Survey teams, search groups and farm mappers need to film and photograph large areas from the air without a runway or a crew. They need a twin-motor fixed-wing aeroplane for long camera flights, flown through its own forward camera or by autopilot. Two people bring it in an estate car, rig it in a field, throw it by hand and land it on its belly on grass. They fly in dry weather.

The payload is a downward-looking camera that changes from job to job, so loading must be easy and must hardly disturb the balance. Teams already own six-cell lithium polymer packs, and will use them. The autopilot (56 × 38 × 15 mm) and the forward camera (19 mm micro format) are also fixed.

| Need | Target or limit |
|---|---|
| Yearly volume | 2,000 |
| Take-off mass, set by operators' permits | 5.5 kg at most |
| Payload | up to 1.5 kg |
| Payload room | 90 × 60 × 50 mm, lens up to 35 mm across |
| Endurance | 1.5 h |
| Mean power in cruise | 140 W |
| Packs, 22.2 V | 10 Ah, 1.25 kg; 12 Ah, 1.55 kg, 184 × 71 × 61 mm; 16 Ah, 195 × 77 × 65 mm |
| Span | 2,000 mm at most |
| Longest piece when packed | 900 mm |
| Wings and tail surfaces | on and off by hand, without tools |
| Pull-up in flight | 3 g |
| Landing shock, any direction | 5 g |
| Works cost of the airframe, without motors, electronics and pack, with its share of tooling | 250 euros |

**Design reasoning**

**What the mass limit leaves**

The permit limit rules everything. I estimate 4.25 kg ready to fly with the 12 Ah pack, so 1.25 kg is left for payload. The full 1.5 kg only goes up with the 10 Ah pack: 4.25 − 0.30 + 1.50 = 5.45 kg. Somebody will load both anyway, so I size each wing for 86 N, just over 3 g on half of 5.75 kg.

A hand throw asks for a low stall speed. With 42 dm² of wing and a lift coefficient of 1.3, 54 N of weight stalls at about 12.7 m/s. Cruise at a coefficient of 0.6 is 18.7 m/s. With a glide ratio of 12 and a drive efficiency of 0.6, that takes 54 × 18.7 / 12 / 0.6 = 140 W, and 146 W with the electronics' 6 W. So I set the autopilot to cruise at a coefficient of 0.7 and 17.3 m/s, which takes 54 × 17.3 / 12 / 0.6 + 6 = 136 W. Glide ratio and efficiency are assumptions, and need a flight test.

**Getting it into the car**

A one-piece wing or a full-length fuselage breaks the 900 mm limit at once. I choose a short pod, a carbon boom and two wing panels. At 2,000 mm span each panel would be 888 mm long with its hooks, leaving 12 mm in the car and a larger root moment. At 1,800 mm they are 788 mm. The boom with its tail cone is the longest piece, at 796 mm.

For the tail I compare a fin and tailplane with a V. The first needs three surfaces and a third root joint. Two panels at 40 degrees have 10.3 dm², which acts as 10.3 × cos² 40° = 6.0 dm² in pitch. Their root frames are the same above and below, so one mould serves both sides. That helps the cost target.

**Loading under a wing joiner**

The payload belongs at the balance point, which I estimate at 378 mm from the nose. The wing joiner crosses the pod at 376 mm, above the payload, so loading from the top is blocked. I put pack and payload in a plywood drawer that slides out forward once the nose cover and two thumb screws are off. The payload's centre is at 360 mm; 1.2 kg there moves the balance by 1.2 × 18 / 5.5 = 4 mm.

The pack has 200 mm between its walls and 80 mm between the sides. Foam end pads, 8 mm thick for the 12 Ah pack, are changed for thinner ones for the 16 Ah pack. The payload gets 104 × 71 × 60 mm over a 44 mm lens hole and a glazed port in the belly.

**Wing joints**

The joiner is a carbon tube, 11.9 × 10 mm, sliding in a 14 × 12 mm spar in each wing. At the seam I count on the joiner alone for the bending. With the lift 326 mm out, the moment is 86 × 0.326 = 28 N m, and the stress 28,000 / 83 = 337 MPa. I allow 600 MPa for this tube. A 10 × 8 mm tube would reach 483 MPa, too close for a part that gets knocked about.

A rear pin sets the incidence. Two hooks on each wing push a sprung acetal bar aside and snap behind it; one button releases both. Screws would be simpler, but they need a tool and get lost in grass. Each tail panel has one hook, caught by a slider in the tail cone. Power and signal contacts meet as the panels go on.

**Foam, nylon and plywood**

At 2,000 aircraft a year, laid-up shells lose on cost: fourteen hull and surface pieces at half an hour and 40 euros an hour take 280 euros in labour alone. I mould them in foam. At about 150 g/L a solid wing panel would weigh over 500 g, so the wings are ribbed shells with a 4 mm upper skin and a 3 mm die-cut lower skin. The pod's side walls are about 6 mm. The pod, nose and cone part on the centre plane, and their tops fall away from the seam for draft.

Foam can't take point loads. Injection-moulded nylon frames carry the joints, and glass-filled nylon takes the motors and the boom's ends. ASA makes the sunlit covers. The inner frame and drawer are 3 mm plywood cut by laser: no moulds, and slots with 0.3 mm play that glue fills.

**Propellers close to the grass**

The motor axes lie 122 mm above the belly. A 9 inch propeller clears the belly line by 8 mm; a 10 inch one would hang 5 mm below it. So 9 × 7.5 inch it is, on a direct-drive motor of 510 rpm/V. On a full pack it turns at 12,000 rpm at most; with a power coefficient of 0.07, that takes about 430 W and 0.34 N m. The motor gives 0.56 N m at 30 A. Thrust is about 0.1 × 1.225 × 200² × 0.2286⁴ = 13 N each; the mounts are sized for 18 N.

An aileron of 0.027 m² and 56 mm mean chord needs about 0.10 N m at full throw and 18.7 m/s. Its servo stalls at 0.25 N m, which is 0.39 N m through arm and horn. Each ruddervator needs about 0.06 N m and gets 0.24 N m. All four hinges are polyester tape, above and inside the V gap, since this foam gets no moulded hinge.

**Leads**

One board under the hatch feeds everything: a 40 A fuse and a heavy pair to each wing, and three converters for servos, electronics and video. The pack is plugged in through the hatch, behind the propellers, after the nose is on. Tail leads run inside the boom to a socket in its front end, which leaves its plug on the deck when the boom comes out. Air enters under the chin and leaves through the belly past the video transmitter.

**Building and servicing**

The plywood frame is glued up and fitted with its electronics, and the pod halves close round it. Nose and root frames follow, then the boom with its finished tail cone. Wings and tail panels are built aside and plugged on; the loaded drawer, nose, propellers, battery plug and hatch come last. The leads plug into the board, its four screws lie under the hatch, and servos sit on peelable adhesive. For packing, the front boom joint needs two hexagon keys; wings and tail panels need none.

**Check against the brief**

- Volume, 2,000 a year: not shown. It takes 14 × 2,000 = 28,000 foam mouldings; mould cycles and gluing hours have to be worked out.
- Take-off mass: to be tested on the scales. I estimate 5.45 kg with either 1.2 kg and the 12 Ah pack or 1.5 kg and the 10 Ah pack, which leaves only 50 g.
- Payload of 1.5 kg: missed with the 12 Ah pack; with the 10 Ah pack it hangs on those 50 g.
- Payload room and lens: met, 104 × 71 × 60 mm and 44 mm.
- Autopilot and forward camera: met. With its pad the autopilot takes 18 of some 28 mm above the deck; the camera's pocket is 20 mm square.
- Endurance: to be tested. At full mass and the autopilot's 17.3 m/s, 80 percent of the 12 Ah pack lasts 266 × 0.8 / 136 = 1.56 h. Flown by hand at 18.7 m/s, it lasts 266 × 0.8 / 146 = 1.46 h: missed, so the autopilot must hold 17.3 m/s then too. With 1.5 kg and the 10 Ah pack it is 222 × 0.8 / 136 = 1.31 h: missed. Carrying 1.5 kg for the full time takes the 12 Ah pack and an aeroplane 0.3 kg lighter, for which I see no cheap way: will the buyer accept 1.2 kg on long flights?
- Cruise power: 136 W at full mass and the autopilot's 17.3 m/s. That is still to be tested, as 4 W is little against a guessed glide ratio. Flown by hand at 18.7 m/s, it is 146 W: missed, with the same remedy.
- Packs: the drawer takes the 12 and 16 Ah packs, though the latter has only 1 mm of play in width. I still need the 10 Ah pack's size, and the 16 Ah pack's mass for its payload and balance. Balance is to be tested: the 10 Ah pack, 0.30 kg lighter and 181 mm ahead of the balance point, moves it 0.30 × 181 / 3.95 = 14 mm aft. How much of that a thicker rear pad wins back is still to be calculated.
- Span, 1,800 mm, and longest piece, 796 mm: met.
- Wings and tail by hand: met.
- 3 g: the joiner has a factor of 1.8; the glued foam wing is to be tested.
- 5 g landing: to be tested. A 3 kg loaded drawer puts 74 N on each thumb screw, 6 MPa in the plywood. A tail of about 0.45 kg, some 480 mm behind the clamp, bends the boom there with 0.45 × 49 × 480 / 331 = 32 MPa.
- Hand launch: to be tested. Even on a full pack, thrust is only half the weight, so a full load wants a headwind. In calm air that misses the brief: a faster-turning motor must add thrust, to be worked out from the throwing speed and the 12.7 m/s stall, at some cost in cruise power, so the 0.3 kg to be saved may grow. Beyond 30 A or 18 N a side, controllers and mounts must grow too.
- Cost: not costed, so the 250 euros aren't shown; parts, labour and tooling share must be added up. Moulded foam, laser-cut plywood and shared tail moulds serve it.

The 8 mm under the propellers, with no brake to park the blades level, stays open: on grass a blade can strike. Either the motors move up, or a device must park the blades level. The weak spots I accept are motors open to dust and wet, and hinge tape that will need renewing.

Open points, not yet in the model that follows:

- More thrust for the throw: holds up release.
- 0.3 kg less, or the buyer's answer: holds up release too.
- Propellers kept off the grass, 17.3 m/s held in hand flight, pack data, production hours and cost: all due before release.

design.py (build123d, millimetres) builds the pieces and their assembly, and ends with product, the parts list, where each made piece names the folder of its shop programs. Its other words: bodies: what moves as one, the first standing still; joins: how the copies of a body hold; joints: a tree, each at 0 in the pose drawn; stops: copies that meet at the end of a range; loops: pins that close a linkage; springs: their two ends; cables: drawn only; order: each copy with the way it comes from, and how far; show: about six seconds of the product at work; limbs: a latch, tab or flap that bends as part of its piece; yearly: how many are made in a year; spec: the ratings, loads, sizes and flows of such a product; drives: what moves each axis; tools: tool points with their payload; balances: it walks, flies, swims or balances. Part 1 of 4:

FILE: design.py
"""Twin-motor V-tail camera aeroplane of 1800 span. x runs aft from the nose, y to the right wing, z up from the belly."""

import math
from collections import namedtuple
from functools import cache

from build123d import *


YEARLY = 2000
FOAM = "foam"
DRAFT = 1  # degrees, on plastics
FOAM_DRAFT = 2
CROWN_FALL = 0.025  # the hull falls away from its centre seam, for draft
WALL = 1.6
GLUE = 0.1  # bond line
PLY = 3
LASER_PLAY = 0.3  # in laser-cut slots and holes; the glue fills it

# Hull sections. The top is flat out to "crown" and runs past the blend point to the shoulder, which lies
# between the heights "over" and "under", reaches out to "edge" and is rounded over "lip".
#        x, top, bottom, crown, blend y, blend z, edge, lip, over, under, side
BAND = (150, 2, 41, 62, 148, 69, 1, 134, 108, 68)
BAND_X, BAND_DEPTH = 205, 5
NOSE_ROWS = [
    (6, 77, 61, 3, 6, 76, 7, 1, 73, 70, 7),
    (9, 82, 54, 6, 11, 81, 13, 1, 77, 70, 12),
    (15, 88, 48, 10, 16, 86, 20, 1, 80, 71, 19),
    (28, 97, 40, 15, 25, 95, 29, 1, 88, 77, 28),
    (55, 111, 29, 23, 37, 109, 42, 1, 100, 85, 40),
    (100, 128, 16, 33, 50, 126, 55, 1, 115, 95, 53),
    (150, 142, 7, 39, 59, 140, 64, 1, 127, 103, 62),
    (BAND_X - BAND_DEPTH, *BAND),
]
POD_END = 672
POD_ROWS = [
    (BAND_X + BAND_DEPTH, *BAND),
    (238, 154, 0, 43, 64, 151, 74, 1, 137, 110, 69),
    (262, 156, 0, 45, 69, 152, 85, 3, 140, 114, 69),
    (283, 158, 0, 48, 76, 152, 101, 7, 143, 120, 69),
    (303, 160, 0, 52, 85, 152, 121, 12, 146, 124, 69),
    (330, 162, 0, 59, 94, 155, 138, 18, 153, 124, 69),
    (370, 163, 0, 64, 96, 159, 138, 18, 158, 124, 68),
    (420, 162, 4, 62, 96, 157, 138, 18, 157, 124, 66),
    (470, 159, 15, 52, 88, 150, 138, 18, 150, 124, 60),
    (520, 153, 31, 32, 66, 139, 138, 18, 139, 124, 51),
    (555, 149, 43, 23, 48, 132, 134, 16, 130, 124, 44),
    (568, 147, 48, 21, 42, 131, 116, 8, 128, 124, 41),
    (577, 146, 51, 19, 37, 130, 87, 5, 128, 122, 39),
    (595, 143, 58, 17, 30, 130, 62, 4, 127, 120, 33),
    (625, 139, 68, 13, 22, 129, 39, 2, 125, 117, 26),
    (650, 135, 78, 10, 17, 129, 25, 1, 122, 113, 20),
    (POD_END, 131, 86, 7, 14, 129, 17, 1, 120, 110, 16),
]
CONE_START, LENGTH = 1026, 1300
CONE_ROWS = [
    (CONE_START, 132, 98, 6, 14, 130, 17, 1, 120, 113, 17),
    (1045, 133, 91, 7, 15, 131, 19, 1, 121, 113, 18),
    (1075, 136, 88, 9, 18, 134, 24, 1, 125, 115, 22),
    (1120, 136, 89, 10, 20, 134, 26, 1, 126, 116, 23),
    (1180, 134, 93, 9, 19, 132, 24, 1, 125, 117, 21),
    (1240, 132, 99, 8, 15, 131, 20, 1, 125, 119, 17),
    (1280, 130, 105, 6, 11, 129, 15, 1, 124, 119, 13),
    (1294, 126, 109, 4, 7, 125, 10, 1, 122, 119, 9),
    (LENGTH, 121, 114, 2, 3, 120, 5, 1, 119, 117, 4),
]
# The room in the nose: x, ceiling, floor, half width
NOSE_ROOM = [(32, 91, 46, 22), (55, 104, 36, 34), (100, 122, 21, 49), (150, 136, 13, 57), (203, 144, 8, 62)]
# The bay, in sections like the hull's; it leaves a wall of about 6 and reaches into the shoulders
BAY = [
    (206, 141, 10, 38, 58, 139, 62, 1, 130, 108, 62),
    (238, 141, 8, 40, 60, 139, 67, 1, 132, 111, 63),
    (262, 141, 8, 42, 66, 139, 77, 3, 135, 118, 63),
    (283, 141, 8, 45, 74, 139, 92, 7, 137, 125, 63),
    (303, 143, 8, 50, 84, 141, 110, 10, 140, 129, 63),
    (330, 146, 8, 56, 92, 143, 126, 14, 142, 129, 63),
    (370, 146, 8, 60, 94, 143, 126, 14, 142, 129, 62),
    (420, 146, 12, 58, 94, 143, 126, 14, 142, 129, 60),
    (470, 142, 23, 48, 84, 140, 126, 14, 139, 129, 54),
    (500, 141, 32, 38, 68, 139, 106, 12, 134, 128, 49),
    (530, 141, 42, 26, 50, 134, 72, 6, 129, 124, 43),
    (560, 139, 53, 18, 34, 130, 44, 2, 125, 120, 36),
    (588, 135, 63, 12, 22, 128, 29, 1, 123, 117, 28),
]
SHOULDER_WALL, TUBE_SEAT = 5, (24, 58)  # the shoulder's end wall; the block round the cross tube: width, and y where it starts
CONE_ROOMS = [(1108, 1172, 102, 124, 11), (1188, 1258, 107, 125, 10)]  # x from, to, z from, to, half width
KEY_D, KEY_HEIGHT, KEY_BOSS = 6, 4, 13  # pegs that locate the foam halves on each other
NOSE_KEYS = [(150, 135), (150, 14)]
POD_KEYS = [(230, 146), (290, 7), (440, 15), (510, 147), (640, 88)]
CONE_KEYS = [(1099, 95), (1196, 101), (1270, 116)]
AIR_INLET, AIR_OUTLET = (36, 72, 15), (521, 563, 19)  # in the chin and in the belly: x from, to, half width
PORT_D, WINDOW_D, WINDOW_THICK, WINDOW_Z = 50, 60, 1, 6  # the payload camera looks down through the belly

# Nose joint
NOSE_OPENING = (52, 22, 124, 18)  # half width, z from, to, corner radius
NOSE_PINS = [(59, 100), (-59, 100), (22, 15), (-22, 15)]
NOSE_PIN_D, NOSE_PIN_LENGTH, NOSE_PIN_CONE = 4, 10, 2  # at full width in their holes before the contacts meet
NOSE_PORTS = [(-12, 132), (12, 132)]
HOOK_Z, HOOK_PAD, HOOK_PAD_GAP = 64, (10, 34, 17), 1.2
HOOK_ARM, HOOK_FREE, HOOK_THICK, HOOK_BARB, HOOK_BEND = (60, 16), 40, 2.4, 1.4, 3
HOOK_GAP, BACKING, HOOK_BRIDGE = 2.4, 2.8, 2  # the arm of the rim behind each hook: the travel it leaves, its thickness and its two ties
HOOK_SCREW_X = -(HOOK_ARM[0] + HOOK_FREE) / 2
TIP_Z, TIP_D, TIP_CAP = 78, 16, 10
TIP_STEM, PITOT_D, PITOT_LENGTH = 8, 4, 46
CAMERA_X, CAMERA_Z, CAMERA, LENS_D = 29, 58, 19, 14
NOSE_PLATE = [(36, 21), (58, 34), (84, 44)]  # x, half width
NOSE_PLATE_Z = CAMERA_Z - CAMERA / 2 - PLY
AIRSPEED_X, AIRSPEED, BARB_D = 70, (22, 18, 12), 2.6
STATIC_AT, STATIC_D, STATIC_LENGTH = (76, 46.3, 70), 3, 12  # a flush port on each side of the nose

# Covers on the pod: corners of the half plan, corner radius, and rows of x, crown height, height at the edge
Lid = namedtuple("Lid", "corners radius rows rim slope")
LID_WALL, LID_GAP, RIM_Z = 1.5, 0.3, 151
HATCH = Lid([(331, 63), (455, 76), (477, 47)], 20, [(325, 162, 156), (365, 164, 160), (420, 163, 159), (483, 158, 152)], RIM_Z, 0)
HATCH_OPENING = (336, 471, 54)
HATCH_TONGUE, HATCH_TILT, FINGER_NOTCH = (8, 40), 4, (4, 20)
FINGER_SCOOP = (22, 11, 4.5)  # in the foam behind the notch: length, half width, depth under the rim
HATCH_LUG = (5, 13, 166)  # for the thumb, at the front edge: length, width, top
MAGNETS, MAGNET_D, MAGNET_H = [(446, 60)], 8, 3
GPS_COVER = Lid([(256, 20), (298, 18)], 7, [(250, 155.5, 155), (277, 157.5, 157), (304, 160.5, 160)], RIM_Z, 0)
GPS_X, GPS_Z, GPS = 277, 146, (25, 25, 8)

# The plywood frame that is glued into the pod; plans are x and half width
FLOOR_Z, FLOOR = 26, [(214, 57), (330, 57), (400, 55), (432, 50)]
FLOOR_WINDOWS, FLOOR_WINDOW_HALF = [(224, 252), (271, 318), (328, 402)], 32
DECK_Z, DECK = 110, [(214, 64), (250, 68), (330, 72), (400, 70), (450, 66), (506, 55), (586, 31), (636, 19)]
DECK_MOUTH = [(352, -40), (352, 4), (308, 4), (308, 40)]  # open to the nose, so that the pack's lead slides in with it
DECK_WINDOWS = [(394, 460, -28, 28), (486, 506, 19, 41), (486, 506, -41, -19)]  # for cooling air and leads
FORMER_X, FORMER, FORMER_TENON = (260, 412), [(36, 19), (52, 31)], 6  # the outline's lower corners: y, z
LUG_X, LUG_TOP, LUG_TENON = 178, 50, (222, 252)  # the lugs reach out of the nose frame, and take the drawer's thumb screws
STIFFENER = (216, 200, 62.5, 88, 4)  # x, length, y, z, diameter

# The drawer carries pack and payload, each between two padded walls; it slides out through the nose to be loaded
TRAY_Z, TRAY_HALF, TRAY_X, TRAY_CORNER = 32, 40, (90, 427), (30, 16)  # the front corners are cut to clear the nose
TRAY_TENONS, TENON_LENGTH, TRAY_WINDOWS, LENS_HOLE = (130, 198, 274, 360), 16, [(168, 222), (256, 288)], 44
SIDE_TOP, SIDE_TOOTH, SIDE_WINDOWS, SIDE_BAND = 57, (12, 7), [(112, 172), (200, 286), (311, 409)], (45, 53)
TRAY_PLAY = 0.3
WALL_X, WALL_TOP = (94, 297, 420), 80
END_PAD, END_PAD_THICK = (60, 40), 8  # thinner or thicker pads fit other packs, up to 6S 16 Ah at 195 x 77 x 65, and set the balance
LOCK_X, LOCK_Z, LOCK_NUT = 186, 41, (5.5, 11, 1)  # the flanged nut of each thumb screw: barrel, flange, flange thickness
STRAP_X, PAYLOAD_STRAP_X, STRAP_WIDTH = (152, 240), (322, 398), 20
MAT_X, MAT = 122, (150, 60, 1)
BATTERY_X, BATTERY = WALL_X[0] + PLY + END_PAD_THICK, (184, 71, 61)  # 6S 12 Ah pack
PAYLOAD_X, PAYLOAD = (WALL_X[1] + PLY + WALL_X[2]) / 2, (104, 71, 60)  # the room for it, at the balance point

# Equipment. Every plug lies under the hatch, or in reach from the nose or the air outlet
BOARD_X, BOARD, SPACER = 431, (100, 84, 1.6), 6
BOARD_HOLES = [(-44, 38), (36, 38)]  # all four lie under the hatch
BOARD_Z = DECK_Z + PLY + SPACER
AUTOPILOT_AT, AUTOPILOT, PAD = (341, 29), (56, 38, 15), 3
AUTOPILOT_SOCKETS = {"GPS": (4, 8, 10), "board": (17, -4, 20)}  # on its top: place and width
PAD_PLAN, PAD_RADIUS = [(sx * AUTOPILOT[0] / 2, sy * AUTOPILOT[1] / 2) for sx, sy in ((-1, -1), (1, -1), (1, 1), (-1, 1))], 4
RECEIVER_AT, RECEIVER = (284, 53), (30, 18, 8)
AERIAL, AERIAL_X = (6, 31, 1.6), 232  # quarter waves at 2.4 GHz: one upright on the left of the deck, one crosswise on its right
VIDEO_Z, VIDEO, VIDEO_FINS, VIDEO_AERIAL = 50, (10, 32, 22), 7, 30  # in the air outlet's draught; its dipole hangs down through the belly
XT90, XT90_BOARD_HALF, XT90_PITCH = (21, 10, 20), (24.6, 2.5), 10.9  # XT90: width, height, the plug's length; the board's half ahead of its pins and behind them
XT60, XT60_PITCH = (15.5, 8.1, 8, 16), 7.2  # XT60: width, thickness, heights of the board's half and of the plug
PORTS = {  # places of the board's terminals, from its middle
    "battery": (-38.5, -18), "left power": (-20.4, -32), "right power": (-20.4, 32),
    "left throttle": (-3.5, -36), "left aileron": (5.5, -36), "right throttle": (-3.5, 36), "right aileron": (5.5, 36),
    "tail": (-2, -24), "autopilot": (-2, 2), "receiver": (-2, 24), "airspeed": (16.5, -36), "payload": (27, -36), "camera": (15, 36), "video": (24.5, 36),
}
XT90_HOLE, XT60_HOLE = 3.8, 4.5

# Boom
BOOM_Z, BOOM_D = 115, 22
BOOM_BORE, BOOM_LENGTH, BOOM_PLAY = 20, 600, 0.1
SOCKET_D, SOCKET_LENGTH, COLLAR_D, COLLAR = 26, 78, 29.4, 8
SOCKET_NOSE, SOCKET_SLIT = 25.4, (10, 0.8)  # under the collar; how far the slit runs on behind it, and its width
CLAMP_SCREW_Y, CLAMP_EAR, CLAMP_SLIT = 17.5, (4.5, 5.5), 1.5  # M4; the ears reach so far past the screw, and so far above and below the slit
SOCKET_WING = (34, 76, 18, 2)  # flanges that are glued on the deck and into the foam: from, to, half width, thickness
CROSS_SCREW, CROSS_BOSS, CROSS_SEAT, ACCESS_D = 57, (9.6, 16), 12.6, 6.4  # M3
CROSS_BUSH = (5, 3.2)  # keeps the screw from crushing the tube
BOOM_X = CONE_START + SOCKET_LENGTH - BOOM_LENGTH
BOOM_KEY = (3, 13, 2.5)  # a tooth of the boom former in a notch of the boom: width, the notch's length, depth
BOOM_FORMER_X = BOOM_X + BOOM_KEY[1] - PLY
BOOM_FORMER = [(22, 35.5), (36, 42), (44, 58), (48, 90), (52, DECK_Z)]  # half outline under the deck: y, z
BOOM_FORMER_HEAD, BOOM_FORMER_WINDOW = (21, 133), (30, 76, 97)  # half width and top; half width, z from, to
BOOM_PORT = (14, 5)  # six contacts that meet as the boom goes home

# Wing, from the leading edge of its root seam on the flat underside
WING_AT = (300, 126, 124)
HALF_SPAN = 900
ROOT_CHORD, TAPER_Y, TAPER_LE, TAPER_TE = 268, 724, 13, 211
EDGE = 3  # thickness of all trailing edges
AFT_SLOPE = 0.25
WING_TOP = [(0, 0.034), (0, 0.056), (0.06, 0.091), (0.22, 0.118), (0.42, 0.117), (0.57, 0.43 * AFT_SLOPE), (0.66, 0.34 * AFT_SLOPE)]  # Clark Y kind, in chords
WING_CHIN = [(0, 1), (0, 0.55), (0.015, 0.2), (0.045, 0), (0.08, 0)]
#            y, leading edge, trailing edge, droop, share of the thickness
WING_TIP = [(TAPER_Y, TAPER_LE, TAPER_TE, 0, 1), (732, 13.2, 210.4, 0, 1), (742, 14, 210, 1, 0.97), (757, 20, 209, 3, 0.85), (768, 34, 208, 8, 0.58), (HALF_SPAN - WING_AT[1], 58, 206, 13, 0.15)]
AILERON = ((188, 144), (175, 627))  # ends of the hinge line
AILERON_HORN, AILERON_RANGE = 226, (-22, 28)
SPAR_END, JOINER = 580, 600
# The wing is a ribbed shell, open underneath; the spar cover closes all of it as the lower skin
TOP_SKIN, COVER_THICK, LEDGE, FOAM_RIB, SADDLE = 4, 3, 4, 5, 23
COVER_FRONT, COVER_REAR, COVER_HINGE, COVER_END = 0.07, 28, 10, 720  # its edges: in chords, ahead of the trailing edge, ahead of the hinge, and y
FOAM_RIBS = (66, 122, 275, 360, 436, 510, 584, 655)
NACELLE_ISLAND, SERVO_ISLAND = (0, 92, 172, 218), (102, 153, 327, 373)  # solid foam: x from, to, y from, to
NACELLE_NOTCH = (39, 22)  # in the cover: x, half width
POWER_DUCT, SERVO_DUCT, DUCT_TOP = (40, 63, 186), (89, 101, 284), 20  # through the ribs: x from, to, and length
SERVO_PLUG_AT, SERVO_PORT = (121, 302), (8, 2.6)  # three pins at 2.54
ESC_PLUG_AT, PLUG_WINDOW = (51.5, 142), 24  # each of the two sockets lies on the lower skin, at the edge of a window this long
SERVO_WINDOW = (106, 149, 331, 369)
NACELLE_Y, MOTOR_X, MOTOR_Z = 195, -32, -2
CROSS_THICK, CROSS_CIRCLE, INSERT_D, INSERT_LENGTH = 2.5, 44, 4, 6  # the motor's cross mount and its M3 inserts
MOUNT_X, MOUNT_FACE = MOTOR_X + CROSS_THICK, 39
#               x, width, bottom, top, corner radius
MOUNT_ROWS = [(MOUNT_X, MOUNT_FACE, MOTOR_Z - MOUNT_FACE / 2, MOTOR_Z + MOUNT_FACE / 2, 4), (-5, 40, -28, 23, 9)]
NACELLE_ROWS = [MOUNT_ROWS[1], (9, 40, -26, 26, 9), (23, 39, -19, 28, 9), (38, 37, -8, 27, 9)]
MOUNT_WALL, FIREWALL, TENON = 2, 2.4, 12
AIR_DUCT_Z, AIR_DUCT_D, AIR_FLOOR, AIR_EXIT = 9.5, 12, 4, (45, 58, 5)  # the exit: x from, to, half width
SCOOP = (9, 8)
MOTOR_HOLES = [(12.5, 45), (9.5, 135), (12.5, 225), (9.5, 315)]  # 19 x 25 motor face: radius, angle
NACELLE_COVER = Lid([(5, 13), (66, 15), (86, 8)], 7, [(1, 26, 24), (25, 31, 29), (55, 34, 32), (90, 34, 32)], 19, 0.1)
ESC_X, ESC_Z, ESC, ESC_POCKET_X = 24, 10, (38, 20, 9), 7
BULLET, BULLET_PITCH = (3.5, 7, 4.6, 9), 5  # 3.5 mm motor plugs: the pin and its length, the sleeve and its length
LEAD_SLOT = (10, 5, 12)  # in the firewall, for the motor's leads with their plugs on: length, width, height over the axis
MOTOR_D, MOTOR_LENGTH, PROP_SEAT, PROP_HUB, SHAFT_END = 35, 29, 31, 10, 57
PROP_D, PROP_PITCH, PROP_ANGLE = 228.6, 190.5, 5  # 9 x 7.5 inch
BLADE = [(4, 11, 7), (14, 14, 5.5), (26, 21, 4), (42, 24, 3.2), (62, 21, 2.6), (85, 15, 2), (104, 10, 1.5), (PROP_D / 2, 5, 1)]  # radius, chord, thickness
BLADE_SECTION = [(0.45, 0), (0.45, 0.4), (0.1, 0.7), (-0.55, 0.2), (-0.55, 0)]

# Tail panel, from the trailing edge of its root seam in its middle plane
TAIL_X, TAIL_Z, TAIL_OUT, TAIL_DIHEDRAL, TAIL_SWEEP = 1278, 110, 36, 40, 6
TAIL_CHORD, TAIL_SLOPE = 199, 0.075
#             y, leading edge, trailing edge, share of the thickness
TAIL_ROWS = [(0, -TAIL_CHORD, 0, 1), (84, -187, 0, 1), (145, -172, 0, 1), (202, -152, 0, 1), (252, -129, 0, 1), (295, -103, 0, 1), (318, -81, -1, 0.95), (329, -63, -6, 0.75), (335, -45, -22, 0.35)]
RUDDER_X, RUDDER_END, RUDDER_HORN = -67, 200, 50
RUDDER_RANGE = (-28, 20)
TAIL_SPAR_END, TAIL_SLEEVE, TAIL_JOINER, TAIL_COVER = 180, 34, 75, (8, 4)
TAIL_PLUG_AT, TAIL_PLUG_POCKET = (-153, 40, -3), (-160, -140, 15, 27, 64)  # for the servo's plug and spare lead: x from, to; y from, the trench's end, to
YOKE_X, YOKE = 1176.5, [(10, 99), (16, 104), (17, 112), (21, 118), (21, 127), (10, 128)]  # half outline: y, z
SHOULDER_FLARE = [(14, 0, 0), (20, 3, 1), (28, 11, 3), (40, 30, 6), (52, 40, 5)]  # depth under the seam, growth forward, growth in thickness

# Root joints. The socket frame holds a web, the sliding latch and a rib; the plug frame a web and a rib.
Root = namedtuple("Root", "hooks hook_z tube pin ports post spring_z guides holes")
RIB, LATCH_DEPTH, LATCH_BAR, LATCH_PLAY, LATCH_TRAVEL = 6, 6, 3.4, 0.2, 3
SOCKET_DEPTH = WALL + LATCH_DEPTH + 2 * LATCH_PLAY + RIB
PLUG_DEPTH = WALL + RIB
LATCH_Y = -WALL - LATCH_PLAY - LATCH_DEPTH / 2
SHANK, BARB, BARB_PLAY, HOOK_LENGTH, HOOK_RAMP, GUIDE = 4, 2.2, 0.45, 13.8, 25, 1.2  # the ramp in degrees
PIN_D, PIN_LENGTH = 5, 21
SMALL_PORT, POWER_PORT, PLUG_LENGTH, CONTACT_LENGTH = (10, 5), (20, 9), 12, 6
SPRING_D, SPRING_WIRE, SPRING_FITTED, SPRING_FREE, SPRING_COILS = 5.4, 0.5, 18, 25, 10
CONTACT_GRIP = 0.03  # by which a sprung contact is larger than its sleeve, where no latch holds the plug
RAIL_Z = (1.9, 5.3)
# Hooks, tube, pin, connectors, guides and lightening holes of each joint
WING_ROOT = Root((24, 176), (9, 17), (76, 15, 14), (150, 15), [(51, 15, *POWER_PORT), (95, 15, *SMALL_PORT)], 203, 4.6,
                 [(38, 62, RAIL_Z[1] + LATCH_PLAY), (110, 168, RAIL_Z[1] + LATCH_PLAY), (212, 225, 7.6)], [(116, 16, 18), (135, 16, 12), (164, 14, 12), (200, 10, 9)])
# The tail's pin lies above the middle plane, and only there has the rib a way for it: a panel that is turned over doesn't go in
TAIL_ROOT = Root((-147,), (-4, 4), (-96, 0, 8), (-168, 3.1), [(-112, 0, *SMALL_PORT)], -147 + SHANK + LATCH_PLAY, 0,
                 [(-134, -121, 3), (-134, -121, -3 - GUIDE)], [(-128, 0, 8)])
BUTTON_Z, THUMB = 23, (18, 10.1, 3)  # top of the wing's button; the tail catch's slider: length, height of its underside, ridge
LATCH_FOOT = (-6, 10, 4.5, 6.7)  # two feet keep the tail catch square in its channel: from and to along it, z from, to

# Hinges and linkages
Servo = namedtuple("Servo", "length thick height tabs arm arm_room")
BIG_SERVO, SMALL_SERVO = Servo(28, 13, 30, 39, 17, 12), Servo(23, 12, 27, 32, 15, 11)  # 17 g and 9 g formats
SLIT = 1.2
HINGE_GAP, FIXED_BEVEL, FLAP_BEVEL = 1, 14, 18  # the V gap under each hinge
TAPE_WIDTH, TAPE_THICK = 20, 0.1
HORN_DROP, HORN_THICK, HORN_FOOT, HORN_BLADE = 9.5, 2, (9, 27, 9), (11, 25, 6)
ROD_D, ROD_THREAD, ROD_BEND, ROD_LINK, ROD_LENGTH = 1.8, 12, 2, 48, 37  # M2 thread rolled on the wire
ROD_STEP, ROD_TAIL, ARM_HOLE, ARM_CHAMFER = 5.6, 6, 2, 0.6  # its Z-bend, and the servo arm's hole for it
CLEVIS, CLEVIS_PIN = 20, 1.6
SERVO_FACE, ARM_Z, ARM_THICK = 5.6, 1, 2


# ---------------------------------------------------------------- shapes that the pieces share
def tan(degrees):
    return math.tan(math.radians(degrees))


def across(y):
    """The sketch plane at y, with x and z as its axes."""
    return Plane.XZ.offset(-y)


def patch(plane, u0, u1, v0, v1, radius=0):
    with BuildSketch(plane) as sketch:
        with Locations(((u0 + u1) / 2, (v0 + v1) / 2)):
            RectangleRounded(u1 - u0, v1 - v0, radius) if radius else Rectangle(u1 - u0, v1 - v0)
    return sketch.sketch


def disc(plane, u, v, d):
    with BuildSketch(plane) as sketch:
        with Locations((u, v)):
            Circle(d / 2)
    return sketch.sketch


def outline(plane, corners, radius=0, grow=0):
    with BuildSketch(plane) as sketch:
        add(Face(Wire.make_polygon(inset(corners, -grow) if grow else corners)))
        if radius:
            fillet(sketch.vertices(), radius + grow)
    return sketch.sketch


def symmetric(half):
    """The corners of a plan that is symmetric about y = 0, anticlockwise, from those of its right side."""
    return [(x, -y) for x, y in half] + half[::-1]


def about_upright(half):
    """The corners of an outline that is symmetric about its upright axis, anticlockwise, from those of its right side."""
    return half + [(-u, v) for u, v in half[::-1]]


def oblong(u0, u1, v0, v1):
    return [(u0, v0), (u1, v0), (u1, v1), (u0, v1)]


def inset(corners, by):
    """An anticlockwise polygon with each side moved inward."""
    moved = []
    for before, corner, after in zip(corners[-1:] + corners, corners, corners[1:] + corners[:1]):
        a, b = (Vector(corner) - Vector(before)).normalized(), (Vector(after) - Vector(corner)).normalized()
        shift = Vector(-a.Y - b.Y, a.X + b.X) * by / (1 + a.dot(b))
        moved.append((corner[0] + shift.X, corner[1] + shift.Y))
    return moved


def between(rows, count):
    """Rows at even steps, on curves that pass through the given ones and never overshoot them."""
    steps = [math.hypot(b[0] - a[0], max(abs(v - u) for u, v in zip(a[1:], b[1:]))) for a, b in zip(rows, rows[1:])]
    rates = [[(v - u) / h for u, v in zip(a, b)] for a, b, h in zip(rows, rows[1:], steps)]
    slopes = [rates[0], *([2 * p * q / (p + q) if p * q > 0 else 0 for p, q in zip(a, b)] for a, b in zip(rates, rates[1:])), rates[-1]]
    out = []
    for i in range(count):
        s, k = i * sum(steps) / (count - 1), 0
        while k < len(steps) - 1 and s > steps[k]:
            s, k = s - steps[k], k + 1
        t, h = s / steps[k], steps[k]
        out.append([(1 + 2 * t) * (1 - t) ** 2 * a + t * (1 - t) ** 2 * h * p + t * t * (3 - 2 * t) * b + t * t * (t - 1) * h * q
                    for a, b, p, q in zip(rows[k], rows[k + 1], slopes[k], slopes[k + 1])])
    return out


def curve(poles):
    spans = len(poles) - 3
    return Edge.make_bspline(poles, [0] * 3 + [k / spans for k in range(spans + 1)] + [1] * 3, 3)


def hull_poles(top, bottom, crown, blend_y, blend_z, edge, lip, over, under, side):
    """The control polygon (y, z) of a half section, from the belly up."""
    deep = under - bottom
    return [(0, bottom), (0.4 * side, bottom + 0.4 * CROWN_FALL * side), (0.82 * side, bottom + 0.05 * deep), (0.97 * side, bottom + 0.3 * deep),
            (side, under - 0.3 * deep), (side + 0.2 * (edge - lip - side), under - 0.04 * deep), (edge - lip, under), (edge, (over + under) / 2),
            (edge - lip, over), (blend_y, blend_z), (crown, top - 1.5 * CROWN_FALL * crown), (crown / 2, top - CROWN_FALL * crown / 2), (0, top)]


def hull(rows, count, past=0.5):
    """The right half of a body, which runs a little past the centre plane."""
    sections = []
    for x, *row in between(rows, count):
        poles = [(x, y or -past, z) for y, z in hull_poles(*row)]
        sections.append(Wire([curve(poles), Edge.make_line(poles[-1], poles[0])]))
    return Solid.make_loft(sections)


def room(rows):
    return hull([(x, top, floor, 0.6 * w, 0.92 * w, top - 2, w, 0, top - 0.12 * (top - floor), top - 0.3 * (top - floor), w) for x, top, floor, w in rows], 12, 2)


def band_section(x, by=0):
    """The hull's whole section at the nose joint."""
    right = hull_poles(*BAND)
    poles = inset(right + [(-y, z) for y, z in right[-2:0:-1]], by)[:len(right)]
    return Face(Wire([curve([(x, side * y, z) for y, z in poles]) for side in (1, -1)]))


def wing_foil(le=0, te=ROOT_CHORD, droop=0, share=1):
    """The control polygon (x, z) of a wing section, anticlockwise from the top of the trailing edge, and the index of its nose."""
    chord, edge = te - le, EDGE + droop / 7
    top = [(le + f * chord, edge + h * chord * share - droop) for f, h in WING_TOP]
    chin = [(le + f * chord, h * (top[0][1] + droop) - droop) for f, h in WING_CHIN]
    return [(te, edge - droop), *top[::-1], *chin[1:], (te, -droop)], len(top)


def tail_half_thickness(x):
    return EDGE / 2 - TAIL_SLOPE * x


def tail_foil(le=-TAIL_CHORD, te=0, share=1):
    chord = te - le
    crest = tail_half_thickness(le + 0.44 * chord)
    top = [(le, 0), (le, 0.35 * crest), (le + 0.08 * chord, 0.85 * crest), (le + 0.27 * chord, 1.05 * crest), (le + 0.44 * chord, crest),
           (le + 0.54 * chord, tail_half_thickness(le + 0.54 * chord)), (te, tail_half_thickness(te))]
    return [(x, z * share) for x, z in top[::-1]] + [(x, -z * share) for x, z in top[1:]], len(top) - 1


def foil_section(foil, y, by=0, end=0):
    """An aerofoil's face at y, moved inward by "by"; with "end" it stops where it has become that thin."""
    poles, nose = foil
    poles = [Vector(x, y, z) for x, z in (inset(poles, by) if by else poles)]
    if end:
        ways = [(poles[k + step] - poles[k]) / (poles[k].X - poles[k + step].X) for k, step in ((0, 1), (-1, -1))]
        forward = (end - poles[0].Z + poles[-1].Z) / (ways[0].Z - ways[1].Z)
        poles[0], poles[-1] = poles[0] + ways[0] * forward, poles[-1] + ways[1] * forward
    return Face(Wire([Edge.make_line(poles[0], poles[1]), curve(poles[1:nose + 1]), curve(poles[nose:-1]),
                      Edge.make_line(poles[-2], poles[-1]), Edge.make_line(poles[-1], poles[0])]))


def left_hand(part):
    with BuildPart() as mirrored:
        add(part.mirror(Plane.XZ))
    return mirrored.part


# ---------------------------------------------------------------- places
def left(place):
    """The place on the left side that answers to one on the right."""
    plane = Plane(place)
    origin, x_dir, z_dir = (Vector(v.X, -v.Y, v.Z) for v in (plane.origin, plane.x_dir, plane.z_dir))
    return Plane(origin, x_dir, z_dir).location


def both(place):
    return [left(place), place]


def turned_over(place):
    """Both places of a piece that is the same above and below, and is turned over for the left side."""
    return [left(place) * Rot(180, 0, 0), place]


def trailing_edge(y):
    return ROOT_CHORD + (TAPER_TE - ROOT_CHORD) * y / TAPER_Y


def leading_edge(y):
    return TAPER_LE * y / TAPER_Y


def hinge_frame(start, end):
    """A frame on a hinge line, with y along it and x aft."""
    along = (end - start).normalized()
    aft = along.cross(Vector(0, 0, 1)).normalized()
    return Plane(start, aft, aft.cross(along)).location


Linkage = namedtuple("Linkage", "horn rod servo arm")


def linkage(hinge, station, skin, rise, servo, axis_z):
    """Horn, rod, servo and servo arm at a station along a hinge; skin and axis_z are depths under the hinge, rise is the underside's angle."""
    frame = hinge * Pos(0, station, 0)
    horn = Pos(0, 0, -skin) * Rot(0, -rise, 0)
    eye = (horn * Pos(0, 0, -HORN_DROP)).position
    climb = math.asin((eye.Z + axis_z + servo.arm) / ROD_LINK)
    x = eye.X - ROD_LINK * math.cos(climb)
    case = Pos(x, -SERVO_FACE, -axis_z) * Rot(-90, 0, 0)
    rod = Pos(x, 0, -axis_z - servo.arm) * Rot(0, -math.degrees(climb), 0) * Rot(90, 0, 0)
    return Linkage(frame * horn, frame * rod, frame * case, frame * case * Rot(0, 0, 90))


WING = Pos(*WING_AT)
TAIL = Pos(TAIL_X, 0, TAIL_Z) * Rot(TAIL_DIHEDRAL, 0, 0) * Pos(0, TAIL_OUT, 0) * Rot(0, 0, -TAIL_SWEEP)
SHOULDER_Y = WING_AT[1] - SOCKET_DEPTH
MOTOR = WING * Plane((MOTOR_X, NACELLE_Y, MOTOR_Z), (0, 1, 0), (-1, 0, 0)).location
AILERON_ENDS = [Vector(x, y, EDGE + AFT_SLOPE * (trailing_edge(y) - x)) for x, y in AILERON]
AILERON_HINGE, AILERON_LENGTH = hinge_frame(*AILERON_ENDS), (AILERON_ENDS[1] - AILERON_ENDS[0]).length
AILERON_THICK = (AILERON_HINGE * Pos(0, AILERON_HORN, 0)).position.Z
AILERON_LINK = linkage(AILERON_HINGE, AILERON_HORN, AILERON_THICK, 0, BIG_SERVO, AILERON_THICK - BIG_SERVO.thick / 2 - 1)
RUDDER_THICK, RUDDER_LENGTH = 2 * tail_half_thickness(RUDDER_X), RUDDER_END - PLUG_DEPTH - SLIT
RUDDER_HINGE = Pos(RUDDER_X, PLUG_DEPTH + SLIT, RUDDER_THICK / 2)
RUDDER_LINK = linkage(RUDDER_HINGE, RUDDER_HORN, RUDDER_THICK, math.degrees(math.atan(TAIL_SLOPE)), SMALL_SERVO, RUDDER_THICK / 2 + 3)
POD_SOCKET = Pos(POD_END, 0, BOOM_Z) * Rot(0, 180, 0)
TAIL_SOCKET = Pos(CONE_START, 0, BOOM_Z)
NOSE_HOOK = Pos(BAND_X + BAND_DEPTH, NOSE_OPENING[0] - GLUE, HOOK_Z)
FLOOR_TOP, TRAY_TOP, DECK_TOP, BOARD_TOP = FLOOR_Z + PLY, TRAY_Z + PLY, DECK_Z + PLY, BOARD_Z + BOARD[2]
TRACK_HALF = TRAY_HALF + PLY + TRAY_PLAY
X, Y, Z = Vector(1, 0, 0), Vector(0, 1, 0), Vector(0, 0, 1)


# ---------------------------------------------------------------- covers
def lid_prism(lid, grow, draft, height=40):
    """The room over a cover's rim, inside its plan."""
    base = lid.rim - 1
    with BuildPart() as prism:
        extrude(outline(Plane.XY.offset(base), symmetric(lid.corners), lid.radius, grow), height, dir=Z, taper=draft)
        split(bisect_by=Plane((0, 0, lid.rim), z_dir=(-lid.slope, 0, 1)))
    return prism.part


def lid_dome(lid, lower):
    half = max(y for _, y in lid.corners) + 2
    sections = []
    for x, crown, edge in between(lid.rows, 7):
        arc = Edge.make_three_point_arc((x, -half, edge - lower), (x, 0, crown - lower), (x, half, edge - lower))
        skirt = Wire.make_polygon([arc @ 1, (x, half, lid.rim - 9), (x, -half, lid.rim - 9), arc @ 0], close=False)
        sections.append(Wire([arc, *skirt.edges()]))
    return Solid.make_loft(sections)


def roof(lid):
    return lid.faces().sort_by(SortBy.AREA)[-2:].sort_by(Axis.Z)[-1]


def lid_shell(lid):
    with BuildPart() as hollow:
        extrude(outline(Plane.XY.offset(lid.rim - 2), symmetric(lid.corners), lid.radius, -LID_WALL), 40, dir=Z, taper=DRAFT)
        add(lid_dome(lid, LID_WALL), mode=Mode.INTERSECT)
        fillet(roof(hollow).edges(), LID_WALL / 3)
    with BuildPart() as shell:
        add(lid_prism(lid, 0, DRAFT))
        add(lid_dome(lid, 0), mode=Mode.INTERSECT)
        fillet(roof(shell).edges(), LID_WALL / 2)
        add(hollow.part, mode=Mode.SUBTRACT)
    return shell.part


def make_hatch():
    """A tongue holds its front edge, two pairs of magnets its rear."""
    with BuildPart() as bosses:
        for x, y in symmetric(MAGNETS):
            extrude(disc(Plane.XY.offset(RIM_Z + GLUE), x, y, MAGNET_D + 2), 15, taper=-0.6)
            extrude(disc(Plane.XY.offset(RIM_Z + GLUE), x, y, MAGNET_D + GLUE), MAGNET_H, mode=Mode.SUBTRACT)
            extrude(disc(Plane.XY.offset(RIM_Z), x, y, MAGNET_D - 0.4), 16, taper=0.6, mode=Mode.SUBTRACT)
        add(lid_dome(HATCH, LID_WALL / 2), mode=Mode.INTERSECT)
    front, (long, wide, top) = HATCH.corners[0][0], HATCH_LUG
    with BuildPart() as lug:
        extrude(patch(Plane.XY.offset(top), front + 1, front + 1 + long, -wide / 2, wide / 2, 2), -8, taper=-DRAFT)
        fillet(lug.edges().group_by(Axis.Z)[-1], 1)
        add(lid_dome(HATCH, LID_WALL / 2), mode=Mode.SUBTRACT)
    with BuildPart() as hatch:
        add(lid_shell(HATCH))
        add([bosses.part, lug.part])
        extrude(patch(Plane.XY.offset(top - LID_WALL), front + 1 + LID_WALL, front + 1 + long - LID_WALL, LID_WALL - wide / 2, wide / 2 - LID_WALL, 0.6), -8, taper=-DRAFT, mode=Mode.SUBTRACT)
        long, wide = HATCH_TONGUE
        extrude(patch(Plane.XY.offset(RIM_Z), front - long, front + LID_WALL - 0.3, -wide / 2, wide / 2, 1), LID_WALL)
        rear, (deep, wide) = HATCH.corners[-1][0], FINGER_NOTCH
        extrude(patch(Plane.XY.offset(RIM_Z), rear - deep, rear + deep, -wide / 2, wide / 2, 2), 15, taper=-DRAFT, mode=Mode.SUBTRACT)
    return hatch.part


def make_gps_cover():
    with BuildPart() as cover:
        add(lid_shell(GPS_COVER))
    return cover.part


def make_nacelle_cover():
    with BuildPart() as cover:
        add(lid_shell(NACELLE_COVER))
    return cover.part


# ---------------------------------------------------------------- foam of the pod, nose and tail cone
def hollowed(skin, *rooms):
    with BuildPart() as shell:
        add(skin)
        for pockets in rooms:
            add(pockets, mode=Mode.SUBTRACT)
    return shell.part


def pegs(keys, grow=0):
    with BuildPart() as cones:
        for x, z in keys:
            extrude(disc(across(0), x, z, KEY_D + 2 * grow), KEY_HEIGHT + 5 * grow, dir=-Y, taper=5)
    return cones.part


def peg_holes(keys):
    """The holes for the pegs, as they would lie in a right shell."""
    return pegs(keys, GLUE).mirror(Plane.XZ)


def peg_bosses(keys):
    with BuildPart() as bosses:
        for x, z in keys:
            extrude(disc(across(-3), x, z, KEY_BOSS), 60, dir=Y, taper=-DRAFT)
    return bosses.part


def with_pegs(half, keys):
    with BuildPart() as shell:
        add(half)
        add(pegs(keys))
    return shell.part


def with_peg_holes(half, keys):
    return left_hand(hollowed(half, peg_holes(keys)))


def socket_seat(way):
    """The bed of a boom socket, with a way of this diameter behind it, and the access hole of its cross screw."""
    start, end, half, thick = SOCKET_WING
    with BuildPart() as seat:
        extrude(disc(Plane.YZ.offset(-1), 0, 0, SOCKET_D + 2 * GLUE), SOCKET_LENGTH + 1 + GLUE)
        extrude(disc(Plane.YZ, 0, 0, way), SOCKET_LENGTH + 16)
        extrude(patch(Plane.XY, start - GLUE, end + GLUE, -half - GLUE, half + GLUE), thick + GLUE, both=True)
        extrude(disc(Plane.XY, CROSS_SCREW, 0, CROSS_BOSS[0] + 1), CROSS_BOSS[1] + 2, both=True)
        extrude(disc(Plane.XY, CROSS_SCREW, 0, ACCESS_D), 60)
    return seat.part


def groove(plan, z):
    """The groove in which a plywood panel's edge is glued."""
    corners = [(plan[0][0] - GLUE, -1), (plan[-1][0] + GLUE, -1), *[(x + GLUE * (k == 0) - GLUE * (k == len(plan) - 1), y + GLUE) for k, (x, y) in enumerate(plan[::-1])]]
    return Solid.extrude(outline(Plane.XY.offset(z - GLUE), corners).face(), Z * (PLY + 2 * GLUE))


def upright_groove(half, x):
    """The groove for a former, from the right side of its outline."""
    return Solid.extrude(outline(Plane.YZ.offset(x - GLUE), about_upright(half), grow=GLUE).face(), X * (PLY + 2 * GLUE))


@cache
def pod_skin():
    with BuildPart() as skin:
        add(hull(POD_ROWS, 44))
        extrude(patch(across(0), 0, LENGTH, -10, 200), SHOULDER_Y, dir=Y, mode=Mode.INTERSECT)
    return skin.part


@cache
def pod_rooms():
    """All that the mould's core leaves free in the right shell."""
    tube_x, tube_z, tube_d = WING_ROOT.tube
    tube_x, tube_z, (seat, seat_y) = WING_AT[0] + tube_x, WING_AT[2] + tube_z, TUBE_SEAT
    with BuildPart() as rooms:
        add(hull(BAY, 26, 2))
        split(bisect_by=across(SHOULDER_Y - SHOULDER_WALL))
        add(peg_bosses(POD_KEYS), mode=Mode.SUBTRACT)
        extrude(patch(across(seat_y), tube_x - seat / 2, tube_x + seat / 2, tube_z - seat / 2, tube_z + seat, 6), SHOULDER_Y - seat_y, dir=Y, taper=-0.5, mode=Mode.SUBTRACT)
        # Hatch: recess, opening, the slot for its tongue, the scoop for a finger and the pocket of a magnet
        add(lid_prism(HATCH, LID_GAP, -FOAM_DRAFT))
        x0, x1, half = HATCH_OPENING
        extrude(patch(Plane.XY.offset(RIM_Z + 1), x0, x1, -half, half, 10), -20)
        front, (long, wide) = HATCH.corners[0][0], HATCH_TONGUE
        extrude(patch(across(-1), front - long - 1, front + 0.5, RIM_Z - 0.8, RIM_Z + LID_WALL + 0.3), wide / 2 + 2, dir=Y)
        rear, (long, wide, deep) = HATCH.corners[-1][0], FINGER_SCOOP
        extrude(patch(across(-1), x1 - 12, rear + long, RIM_Z - deep, RIM_Z + 30, 10), wide + 1, dir=Y, taper=FOAM_DRAFT)
        for x, y in MAGNETS:
            r = MAGNET_D / 2 + GLUE
            extrude(patch(Plane.XY.offset(RIM_Z - MAGNET_H), x - r, x + r, half - 12, y + r, r - GLUE), MAGNET_H + 1)
        # Satellite receiver: recess, pocket and cable hole
        add(lid_prism(GPS_COVER, GLUE, -DRAFT))
        extrude(patch(Plane.XY.offset(GPS_Z), GPS_X - GPS[0] / 2 - 1, GPS_X + GPS[0] / 2 + 1, -1, GPS[1] / 2 + 1), 10)
        extrude(disc(Plane.XY.offset(GPS_Z), GPS_X + 6, 0, 10), -12)
        # Tunnels through the shoulder, for the cross tube and the root sockets
        extrude(disc(across(SHOULDER_Y + 1), tube_x, tube_z, tube_d + GLUE), SHOULDER_Y, dir=-Y, taper=-0.5)
        for x, z, wide, high in WING_ROOT.ports:
            x, z = WING_AT[0] + x, WING_AT[2] + z
            extrude(patch(across(SHOULDER_Y + 1), x - wide / 2 - 1, x + wide / 2 + 1, z - high / 2 - 1, z + high / 2 + 1, 1.5), SHOULDER_Y, dir=-Y, taper=-0.5)
        # Grooves for the plywood frame and the stiffener
        add([groove(FLOOR, FLOOR_Z), groove(DECK, DECK_Z), upright_groove(BOOM_FORMER, BOOM_FORMER_X)])
        x, length, y, z, d = STIFFENER
        r = d / 2 + GLUE / 2
        extrude(patch(Plane.YZ.offset(x - 1), y - 15, y + r, z - r, z + r, d / 2), length + 2)
        add(POD_SOCKET * socket_seat(BOOM_D + 1))
        # In the belly: the air outlet, and the camera's port with the seat of its window
        x0, x1, half = AIR_OUTLET
        extrude(patch(Plane.XY.offset(20), x0, x1, -half, half, 6), 45)
        extrude(disc(Plane.XY.offset(-2), PAYLOAD_X, 0, PORT_D), 12)
        extrude(disc(Plane.XY.offset(WINDOW_Z), PAYLOAD_X, 0, WINDOW_D + 1), 10)
    return rooms.part


@cache
def pod_half():
    return hollowed(pod_skin(), pod_rooms())


def make_right_pod_shell():
    return with_pegs(pod_half(), POD_KEYS)


def make_left_pod_shell():
    return with_peg_holes(pod_half(), POD_KEYS)


@cache
def nose_skin():
    with BuildPart() as skin:
        add(hull(NOSE_ROWS, 22))
        extrude(patch(across(0), NOSE_ROWS[0][0] + 0.5, LENGTH, -10, 200), 100, dir=Y, mode=Mode.INTERSECT)
    return skin.part


@cache
def nose_rooms():
    (pad_long, pad_high, _), (arm_long, arm_high) = HOOK_PAD, HOOK_ARM
    rear, hook = BAND_X - BAND_DEPTH, NOSE_HOOK.position
    with BuildPart() as rooms:
        add(room(NOSE_ROOM))
        add(peg_bosses(NOSE_KEYS), mode=Mode.SUBTRACT)
        # The pad on which the hook's root is glued
        extrude(patch(across(hook.Y + GLUE), hook.X - arm_long, hook.X - HOOK_FREE, HOOK_Z - arm_high / 2, HOOK_Z + arm_high / 2), 12, dir=Y, taper=-FOAM_DRAFT, mode=Mode.SUBTRACT)
        # Seat of the tip, camera pocket and lens window
        extrude(disc(Plane.YZ, 0, TIP_Z, TIP_D + 2 * GLUE), TIP_CAP)
        extrude(disc(Plane.YZ, 0, TIP_Z, TIP_STEM + 2 * GLUE), 40)
        extrude(disc(Plane.YZ, 0, CAMERA_Z, LENS_D + 2), 40)
        half = CAMERA / 2 + 0.5
        extrude(patch(Plane.YZ.offset(CAMERA_X - 0.5), -half, half, CAMERA_Z - half, CAMERA_Z + half), 12)
        add(groove(NOSE_PLATE, NOSE_PLATE_Z))
        # Air inlet, static port, and the window for the hook's pad
        x0, x1, half = AIR_INLET
        extrude(patch(Plane.XY, x0, x1, -half, half, 6), NOSE_PLATE_Z)
        x, y, z = STATIC_AT
        extrude(disc(across(y + 4), x, z, STATIC_D + GLUE), STATIC_LENGTH + 4, dir=-Y, taper=-0.5)
        extrude(patch(across(hook.Y + 20), rear - HOOK_PAD_GAP - pad_long - 0.5, rear + 1, HOOK_Z - pad_high / 2 - 0.5, HOOK_Z + pad_high / 2 + 0.5), 30, dir=-Y, taper=-DRAFT)
    return rooms.part


@cache
def nose_half():
    return hollowed(nose_skin(), nose_rooms())


def make_right_nose_shell():
    return with_pegs(nose_half(), NOSE_KEYS)


def make_left_nose_shell():
    return with_peg_holes(nose_half(), NOSE_KEYS)


def tail_drillings():
    """The holes drilled into a shoulder of the tail cone: mouth, diameter and depth."""
    (tube_x, _, tube_d), (port_x, *_) = TAIL_ROOT.tube, TAIL_ROOT.ports[0]
    return [(TAIL * Pos(tube_x, -SOCKET_DEPTH, 0), tube_d + GLUE, TAIL_SLEEVE + WALL - SOCKET_DEPTH + 1), (TAIL * Pos(port_x, -SOCKET_DEPTH, 0), 12, 24)]


@cache
def cone_skin():
    with BuildPart() as shoulder:
        loft([foil_section(tail_foil(-TAIL_CHORD - ahead, -grow, 1 + grow / 9), 1 - depth) for depth, ahead, grow in SHOULDER_FLARE])
    with BuildPart() as skin:
        add(hull(CONE_ROWS, 20))
        add(TAIL * shoulder.part)
        extrude(patch(across(0), 0, LENGTH + 10, 0, 200), 100, dir=Y, mode=Mode.INTERSECT)
        extrude(TAIL * patch(across(-SOCKET_DEPTH), -250, 50, -40, 40), 30, dir=Plane(TAIL).y_dir, mode=Mode.SUBTRACT)
    return skin.part


def yoke_plan():
    return about_upright(YOKE)


@cache
def cone_rooms():
    with BuildPart() as rooms:
        for x0, x1, z0, z1, half in CONE_ROOMS:
            extrude(patch(across(-1), x0, x1, z0, z1, 6), half + 1, dir=Y, taper=FOAM_DRAFT)
        add(TAIL_SOCKET * socket_seat(BOOM_BORE - 4))
        extrude(outline(Plane.YZ.offset(YOKE_X - GLUE), yoke_plan(), grow=GLUE), RIB + 2 * GLUE, dir=X)
    return rooms.part


@cache
def cone_half():
    with BuildPart() as cone:
        add(hollowed(cone_skin(), cone_rooms()))
        for mouth, d, depth in tail_drillings():
            with BuildSketch(Plane(mouth)):  # with the drill's point
                Polygon((0, 0), (0, -depth - d / 2 / tan(59)), (d / 2, -depth), (d / 2, 0), align=None)
            revolve(axis=Axis(mouth.position, Plane(mouth).y_dir), mode=Mode.SUBTRACT)
    return cone.part


def make_right_cone_shell():
    return with_pegs(cone_half(), CONE_KEYS)


def make_left_cone_shell():
    return with_peg_holes(cone_half(), CONE_KEYS)


# ---------------------------------------------------------------- wings, tail panels and their flaps
def flap_gap(length, low=-30, high=12):
    """What a flap's cut-out takes from the fixed panel, in the hinge's frame."""
    corners = [(-HINGE_GAP + low * tan(FIXED_BEVEL), low), (140, low), (140, high), (-HINGE_GAP + high * tan(FIXED_BEVEL), high)]
    return Solid.extrude(outline(across(-SLIT), corners).face(), Y * (length + 2 * SLIT))


def flap_room(length):
    corners = [(HINGE_GAP + 30 * tan(FLAP_BEVEL), -30), (140, -30), (140, 2), (HINGE_GAP - 2 * tan(FLAP_BEVEL), 2)]
    return Solid.extrude(outline(across(0), corners).face(), Y * length)


def servo_pocket(servo):
    """In the servo's frame, whose y points to the underside: room for case, tabs and arm."""
    r, floor = servo.thick / 2, across(-servo.thick / 2)
    middle = r - servo.length / 2
    with BuildPart() as pocket:
        extrude(patch(floor, r - servo.length - GLUE, r + GLUE, -servo.height - GLUE, 0), 20, dir=Y)
        extrude(patch(floor, middle - servo.tabs / 2 - 0.3, middle + servo.tabs / 2 + 0.3, -10.3, -7.7), 20, dir=Y)
        extrude(patch(floor, -servo.arm_room, servo.arm_room, -1, 5), 20, dir=Y)
    return pocket.part


def horn_slot():
    x0, x1, deep = HORN_BLADE
    half = HORN_THICK / 2 + GLUE
    return Solid.make_box(x1 - x0 + 2 * GLUE, 2 * half, deep + 1.5, Plane((x0 - GLUE, -half, -1)))


@cache
def wing_taper():
    share = PLUG_DEPTH / TAPER_Y
    return Solid.make_loft([foil_section(wing_foil(TAPER_LE * share, trailing_edge(PLUG_DEPTH)), PLUG_DEPTH).outer_wire(),
                            foil_section(wing_foil(TAPER_LE, TAPER_TE), TAPER_Y).outer_wire()], True)


def nacelle_section(x, wide, bottom, top, radius, by=0):
    return patch(Plane.YZ.offset(x), by - wide / 2, wide / 2 - by, bottom + by, top - by, radius - by)


def mount_row(x):
    share = (x - MOUNT_ROWS[0][0]) / (MOUNT_ROWS[1][0] - MOUNT_ROWS[0][0])
    return [a + (b - a) * share for a, b in zip(*MOUNT_ROWS)]

def spar_cover_plan():
    """The wing's lower skin keeps clear of the aileron and of the nacelle."""
    (inner_x, inner_y), (outer_x, outer_y) = AILERON
    notch_x, half = NACELLE_NOTCH

    def front(y):
        return (leading_edge(y) + COVER_FRONT * (trailing_edge(y) - leading_edge(y)), y)

    def rear(y):
        return (trailing_edge(y) - COVER_REAR, y)

    inner_y, outer_y = inner_y - COVER_HINGE, outer_y + COVER_HINGE
    return [front(PLUG_DEPTH), rear(PLUG_DEPTH), rear(inner_y), (inner_x - COVER_HINGE, inner_y), (outer_x - COVER_HINGE, outer_y), rear(outer_y), rear(COVER_END), front(COVER_END),
            front(NACELLE_Y + half), (notch_x, NACELLE_Y + half), (notch_x, NACELLE_Y - half), front(NACELLE_Y - half)]


def spar_cover_windows():
    """For the controller's plug, for its cooling air, and for the servo with its plug."""
    (esc_x, esc_y), wide = ESC_PLUG_AT, POWER_PORT[0] / 2 + 1.5
    (plug_x, plug_y), (x0, x1, y0, y1) = SERVO_PLUG_AT, SERVO_WINDOW
    return [oblong(esc_x - wide, esc_x + wide, esc_y, esc_y + PLUG_WINDOW), oblong(*AIR_EXIT[:2], NACELLE_Y - AIR_EXIT[2], NACELLE_Y + AIR_EXIT[2]),
            [(plug_x - wide, plug_y), (plug_x + wide, plug_y), (plug_x + wide, y0), (x1, y0), (x1, y1), (x0, y1), (x0, y0), (plug_x - wide, y0)]]


def wing_cells():
    """The hollows between the ribs, under the top skin; a saddle comes down from that to the spar."""
    spar_x, spar_z, _ = WING_ROOT.tube
    with BuildSketch(Plane.XY.offset(COVER_THICK - 1)) as plan:
        Polygon(*inset(spar_cover_plan(), LEDGE), align=None)
        with Locations([(ROOT_CHORD / 2, y) for y in FOAM_RIBS]):
            Rectangle(ROOT_CHORD, FOAM_RIB, mode=Mode.SUBTRACT)
        for island in (NACELLE_ISLAND, SERVO_ISLAND):
            Polygon(*oblong(*island), align=None, mode=Mode.SUBTRACT)
    with BuildPart() as cells:
        extrude(plan.sketch, 32, dir=Z, taper=DRAFT)
        add(Pos(0, 0, -TOP_SKIN) * wing_taper(), mode=Mode.INTERSECT)
        extrude(patch(Plane.XY.offset(spar_z), spar_x - SADDLE / 2, spar_x + SADDLE / 2, 0, SPAR_END + LEDGE), 20, taper=-FOAM_DRAFT, mode=Mode.SUBTRACT)
    return cells.part


def spar_groove(root, end):
    x, z, d = root.tube
    r = d / 2 + GLUE / 2
    return Solid.extrude(patch(across(0), x - r, x + r, z - 30, z + r, d / 2).face(), Y * (end + 1))


@cache
def wing_skin():
    lip = MOUNT_ROWS[1][0]
    with BuildPart() as nacelle:
        loft([nacelle_section(*row) for row in NACELLE_ROWS])
        loft([nacelle_section(*mount_row(x), MOUNT_WALL + GLUE) for x in (lip - TENON, lip)])
    with BuildPart() as skin:
        add(wing_taper())
        loft([foil_section(wing_foil(*row), y) for y, *row in between(WING_TIP, 9)])
        add(Pos(0, NACELLE_Y, 0) * nacelle.part)
    return skin.part


@cache
def wing_underside():
    """The pockets that open downward."""
    under = Plane.XY.offset(-2)
    with BuildPart() as pockets:
        add(AILERON_HINGE * flap_gap(AILERON_LENGTH))
        # The rebate of the lower skin, the cells, and the ways of spar and leads through the ribs
        extrude(outline(under, spar_cover_plan(), grow=GLUE), COVER_THICK + 2, dir=Z)
        add(wing_cells())
        add(spar_groove(WING_ROOT, SPAR_END))
        for x0, x1, end in (POWER_DUCT, SERVO_DUCT):
            extrude(patch(Plane.XY.offset(DUCT_TOP), x0, x1, 0, end), COVER_THICK - DUCT_TOP - 1, taper=-DRAFT)
        # The servo, and the way of its lead
        add(AILERON_LINK.servo * servo_pocket(BIG_SERVO))
        x = SERVO_PLUG_AT[0]
        extrude(patch(Plane.XY.offset(COVER_THICK + 6), x - 5, x + 5, SERVO_ISLAND[2] - 2, AILERON_LINK.servo.position.Y - BIG_SERVO.height + 1), -7, taper=-DRAFT)
        # The controller's cooling air leaves behind the nacelle's chin
        _, x1, half = AIR_EXIT
        extrude(patch(Plane.XY.offset(ESC_Z), NACELLE_NOTCH[0] + 1, x1, NACELLE_Y - half, NACELLE_Y + half), COVER_THICK - ESC_Z - 1, taper=-DRAFT)
    return pockets.part


@cache
def wing_topside():
    """The recess of the nacelle's cover, the controller's pocket, and the air channel under its heat plate."""
    half = ESC[1] / 2 + 0.5
    with BuildPart() as pockets:
        add(Pos(0, NACELLE_Y, 0) * lid_prism(NACELLE_COVER, GLUE, -DRAFT))
        extrude(patch(Plane.XY.offset(ESC_Z), ESC_POCKET_X, ESC_X + ESC[0] + 1, NACELLE_Y - half, NACELLE_Y + half, 1), 30)
        half = AIR_DUCT_D / 2 + 0.5
        extrude(patch(Plane.XY.offset(AIR_FLOOR), ESC_POCKET_X, AIR_EXIT[0], NACELLE_Y - half, NACELLE_Y + half), ESC_Z)
    return pockets.part


def air_duct():
    """Mouth and depth of the hole that takes cooling air and the motor's leads from the mount to the controller."""
    x = MOUNT_ROWS[1][0] - TENON
    return Vector(x, NACELLE_Y, AIR_DUCT_Z), ESC_POCKET_X + 2 - x


@cache
def make_right_wing():
    mouth, depth = air_duct()
    with BuildPart() as wing:
        add(hollowed(wing_skin(), wing_underside(), wing_topside()))
        extrude(disc(Plane.YZ.offset(mouth.X), mouth.Y, mouth.Z, AIR_DUCT_D), depth, mode=Mode.SUBTRACT)
    return wing.part


def make_left_wing():
    return left_hand(make_right_wing())


@cache
def make_right_aileron():
    with BuildPart() as aileron:
        add(wing_taper())
        add(AILERON_HINGE * flap_room(AILERON_LENGTH), mode=Mode.INTERSECT)
        add(AILERON_LINK.horn * horn_slot(), mode=Mode.SUBTRACT)
    return aileron.part


def make_left_aileron():
    return left_hand(make_right_aileron())


@cache
def tail_skin():
    with BuildPart() as skin:
        loft([foil_section(tail_foil(*row), y) for y, *row in between(TAIL_ROWS, 28)])
        split(bisect_by=across(PLUG_DEPTH), keep=Keep.BOTTOM)
    return skin.part


def tail_cover_plan():
    x, half = TAIL_ROOT.tube[0], TAIL_COVER[0] / 2
    return [(x - half, PLUG_DEPTH), (x + half, PLUG_DEPTH), (x + half, TAIL_SPAR_END + 4), (x - half, TAIL_SPAR_END + 4)]


@cache
def tail_underside():
    port_x, _, wide, high = TAIL_ROOT.ports[0]
    lead_end = RUDDER_LINK.servo.position.Y - SMALL_SERVO.height + 1
    with BuildPart() as pockets:
        add(RUDDER_HINGE * Pos(0, -SLIT, 0) * flap_gap(RUDDER_LENGTH + SLIT))
        # The spar's groove with the seat of its cover, the servo's pocket, the way of its lead and the pocket of its plug
        extrude(outline(Plane.XY.offset(-TAIL_ROOT.tube[2] / 2), tail_cover_plan(), grow=GLUE / 2), 10, dir=-Z)
        add(spar_groove(TAIL_ROOT, TAIL_SPAR_END))
        add(RUDDER_LINK.servo * servo_pocket(SMALL_SERVO))
        extrude(patch(Plane.XY.offset(high / 2 + GLUE), port_x - wide / 2 - 0.5, port_x + wide / 2 + 0.5, 0, lead_end), -15)
        (x0, x1, y0, trench, y1), ceiling = TAIL_PLUG_POCKET, Plane.XY.offset(TAIL_PLUG_AT[2] + SERVO_PORT[1] / 2)
        extrude(outline(ceiling, [(x0, y0), (port_x, y0), (port_x, trench), (x1, trench), (x1, y1), (x0, y1)]), 12, dir=-Z, taper=-DRAFT)
    return pockets.part


@cache
def make_right_tail_panel():
    return hollowed(tail_skin(), tail_underside())


def make_left_tail_panel():
    return left_hand(make_right_tail_panel())


@cache
def make_right_ruddervator():
    with BuildPart() as flap:
        add(tail_skin())
        add(RUDDER_HINGE * flap_room(RUDDER_LENGTH), mode=Mode.INTERSECT)
        add(RUDDER_LINK.horn * horn_slot(), mode=Mode.SUBTRACT)
    return flap.part


def make_left_ruddervator():
    return left_hand(make_right_ruddervator())


def flat(corners, thick, radius=0, windows=()):
    with BuildPart() as sheet:
        extrude(outline(Plane.XY, corners, radius), thick / 2, both=True)
        for window in windows:
            extrude(outline(Plane.XY, window), thick, both=True, mode=Mode.SUBTRACT)
    return sheet.part


def make_spar_cover():
    return flat(spar_cover_plan(), COVER_THICK, windows=spar_cover_windows())


def make_tail_spar_cover():
    return flat(tail_cover_plan(), TAIL_COVER[1])


def make_damping_pad():
    return flat(PAD_PLAN, PAD, PAD_RADIUS)


def end_pad_plan():
    return oblong(-END_PAD[0] / 2, END_PAD[0] / 2, 0, END_PAD[1])


def make_end_pad():
    return flat(end_pad_plan(), END_PAD_THICK, PAD_RADIUS)


def make_camera_window():
    return tube(WINDOW_D, 0, WINDOW_THICK)
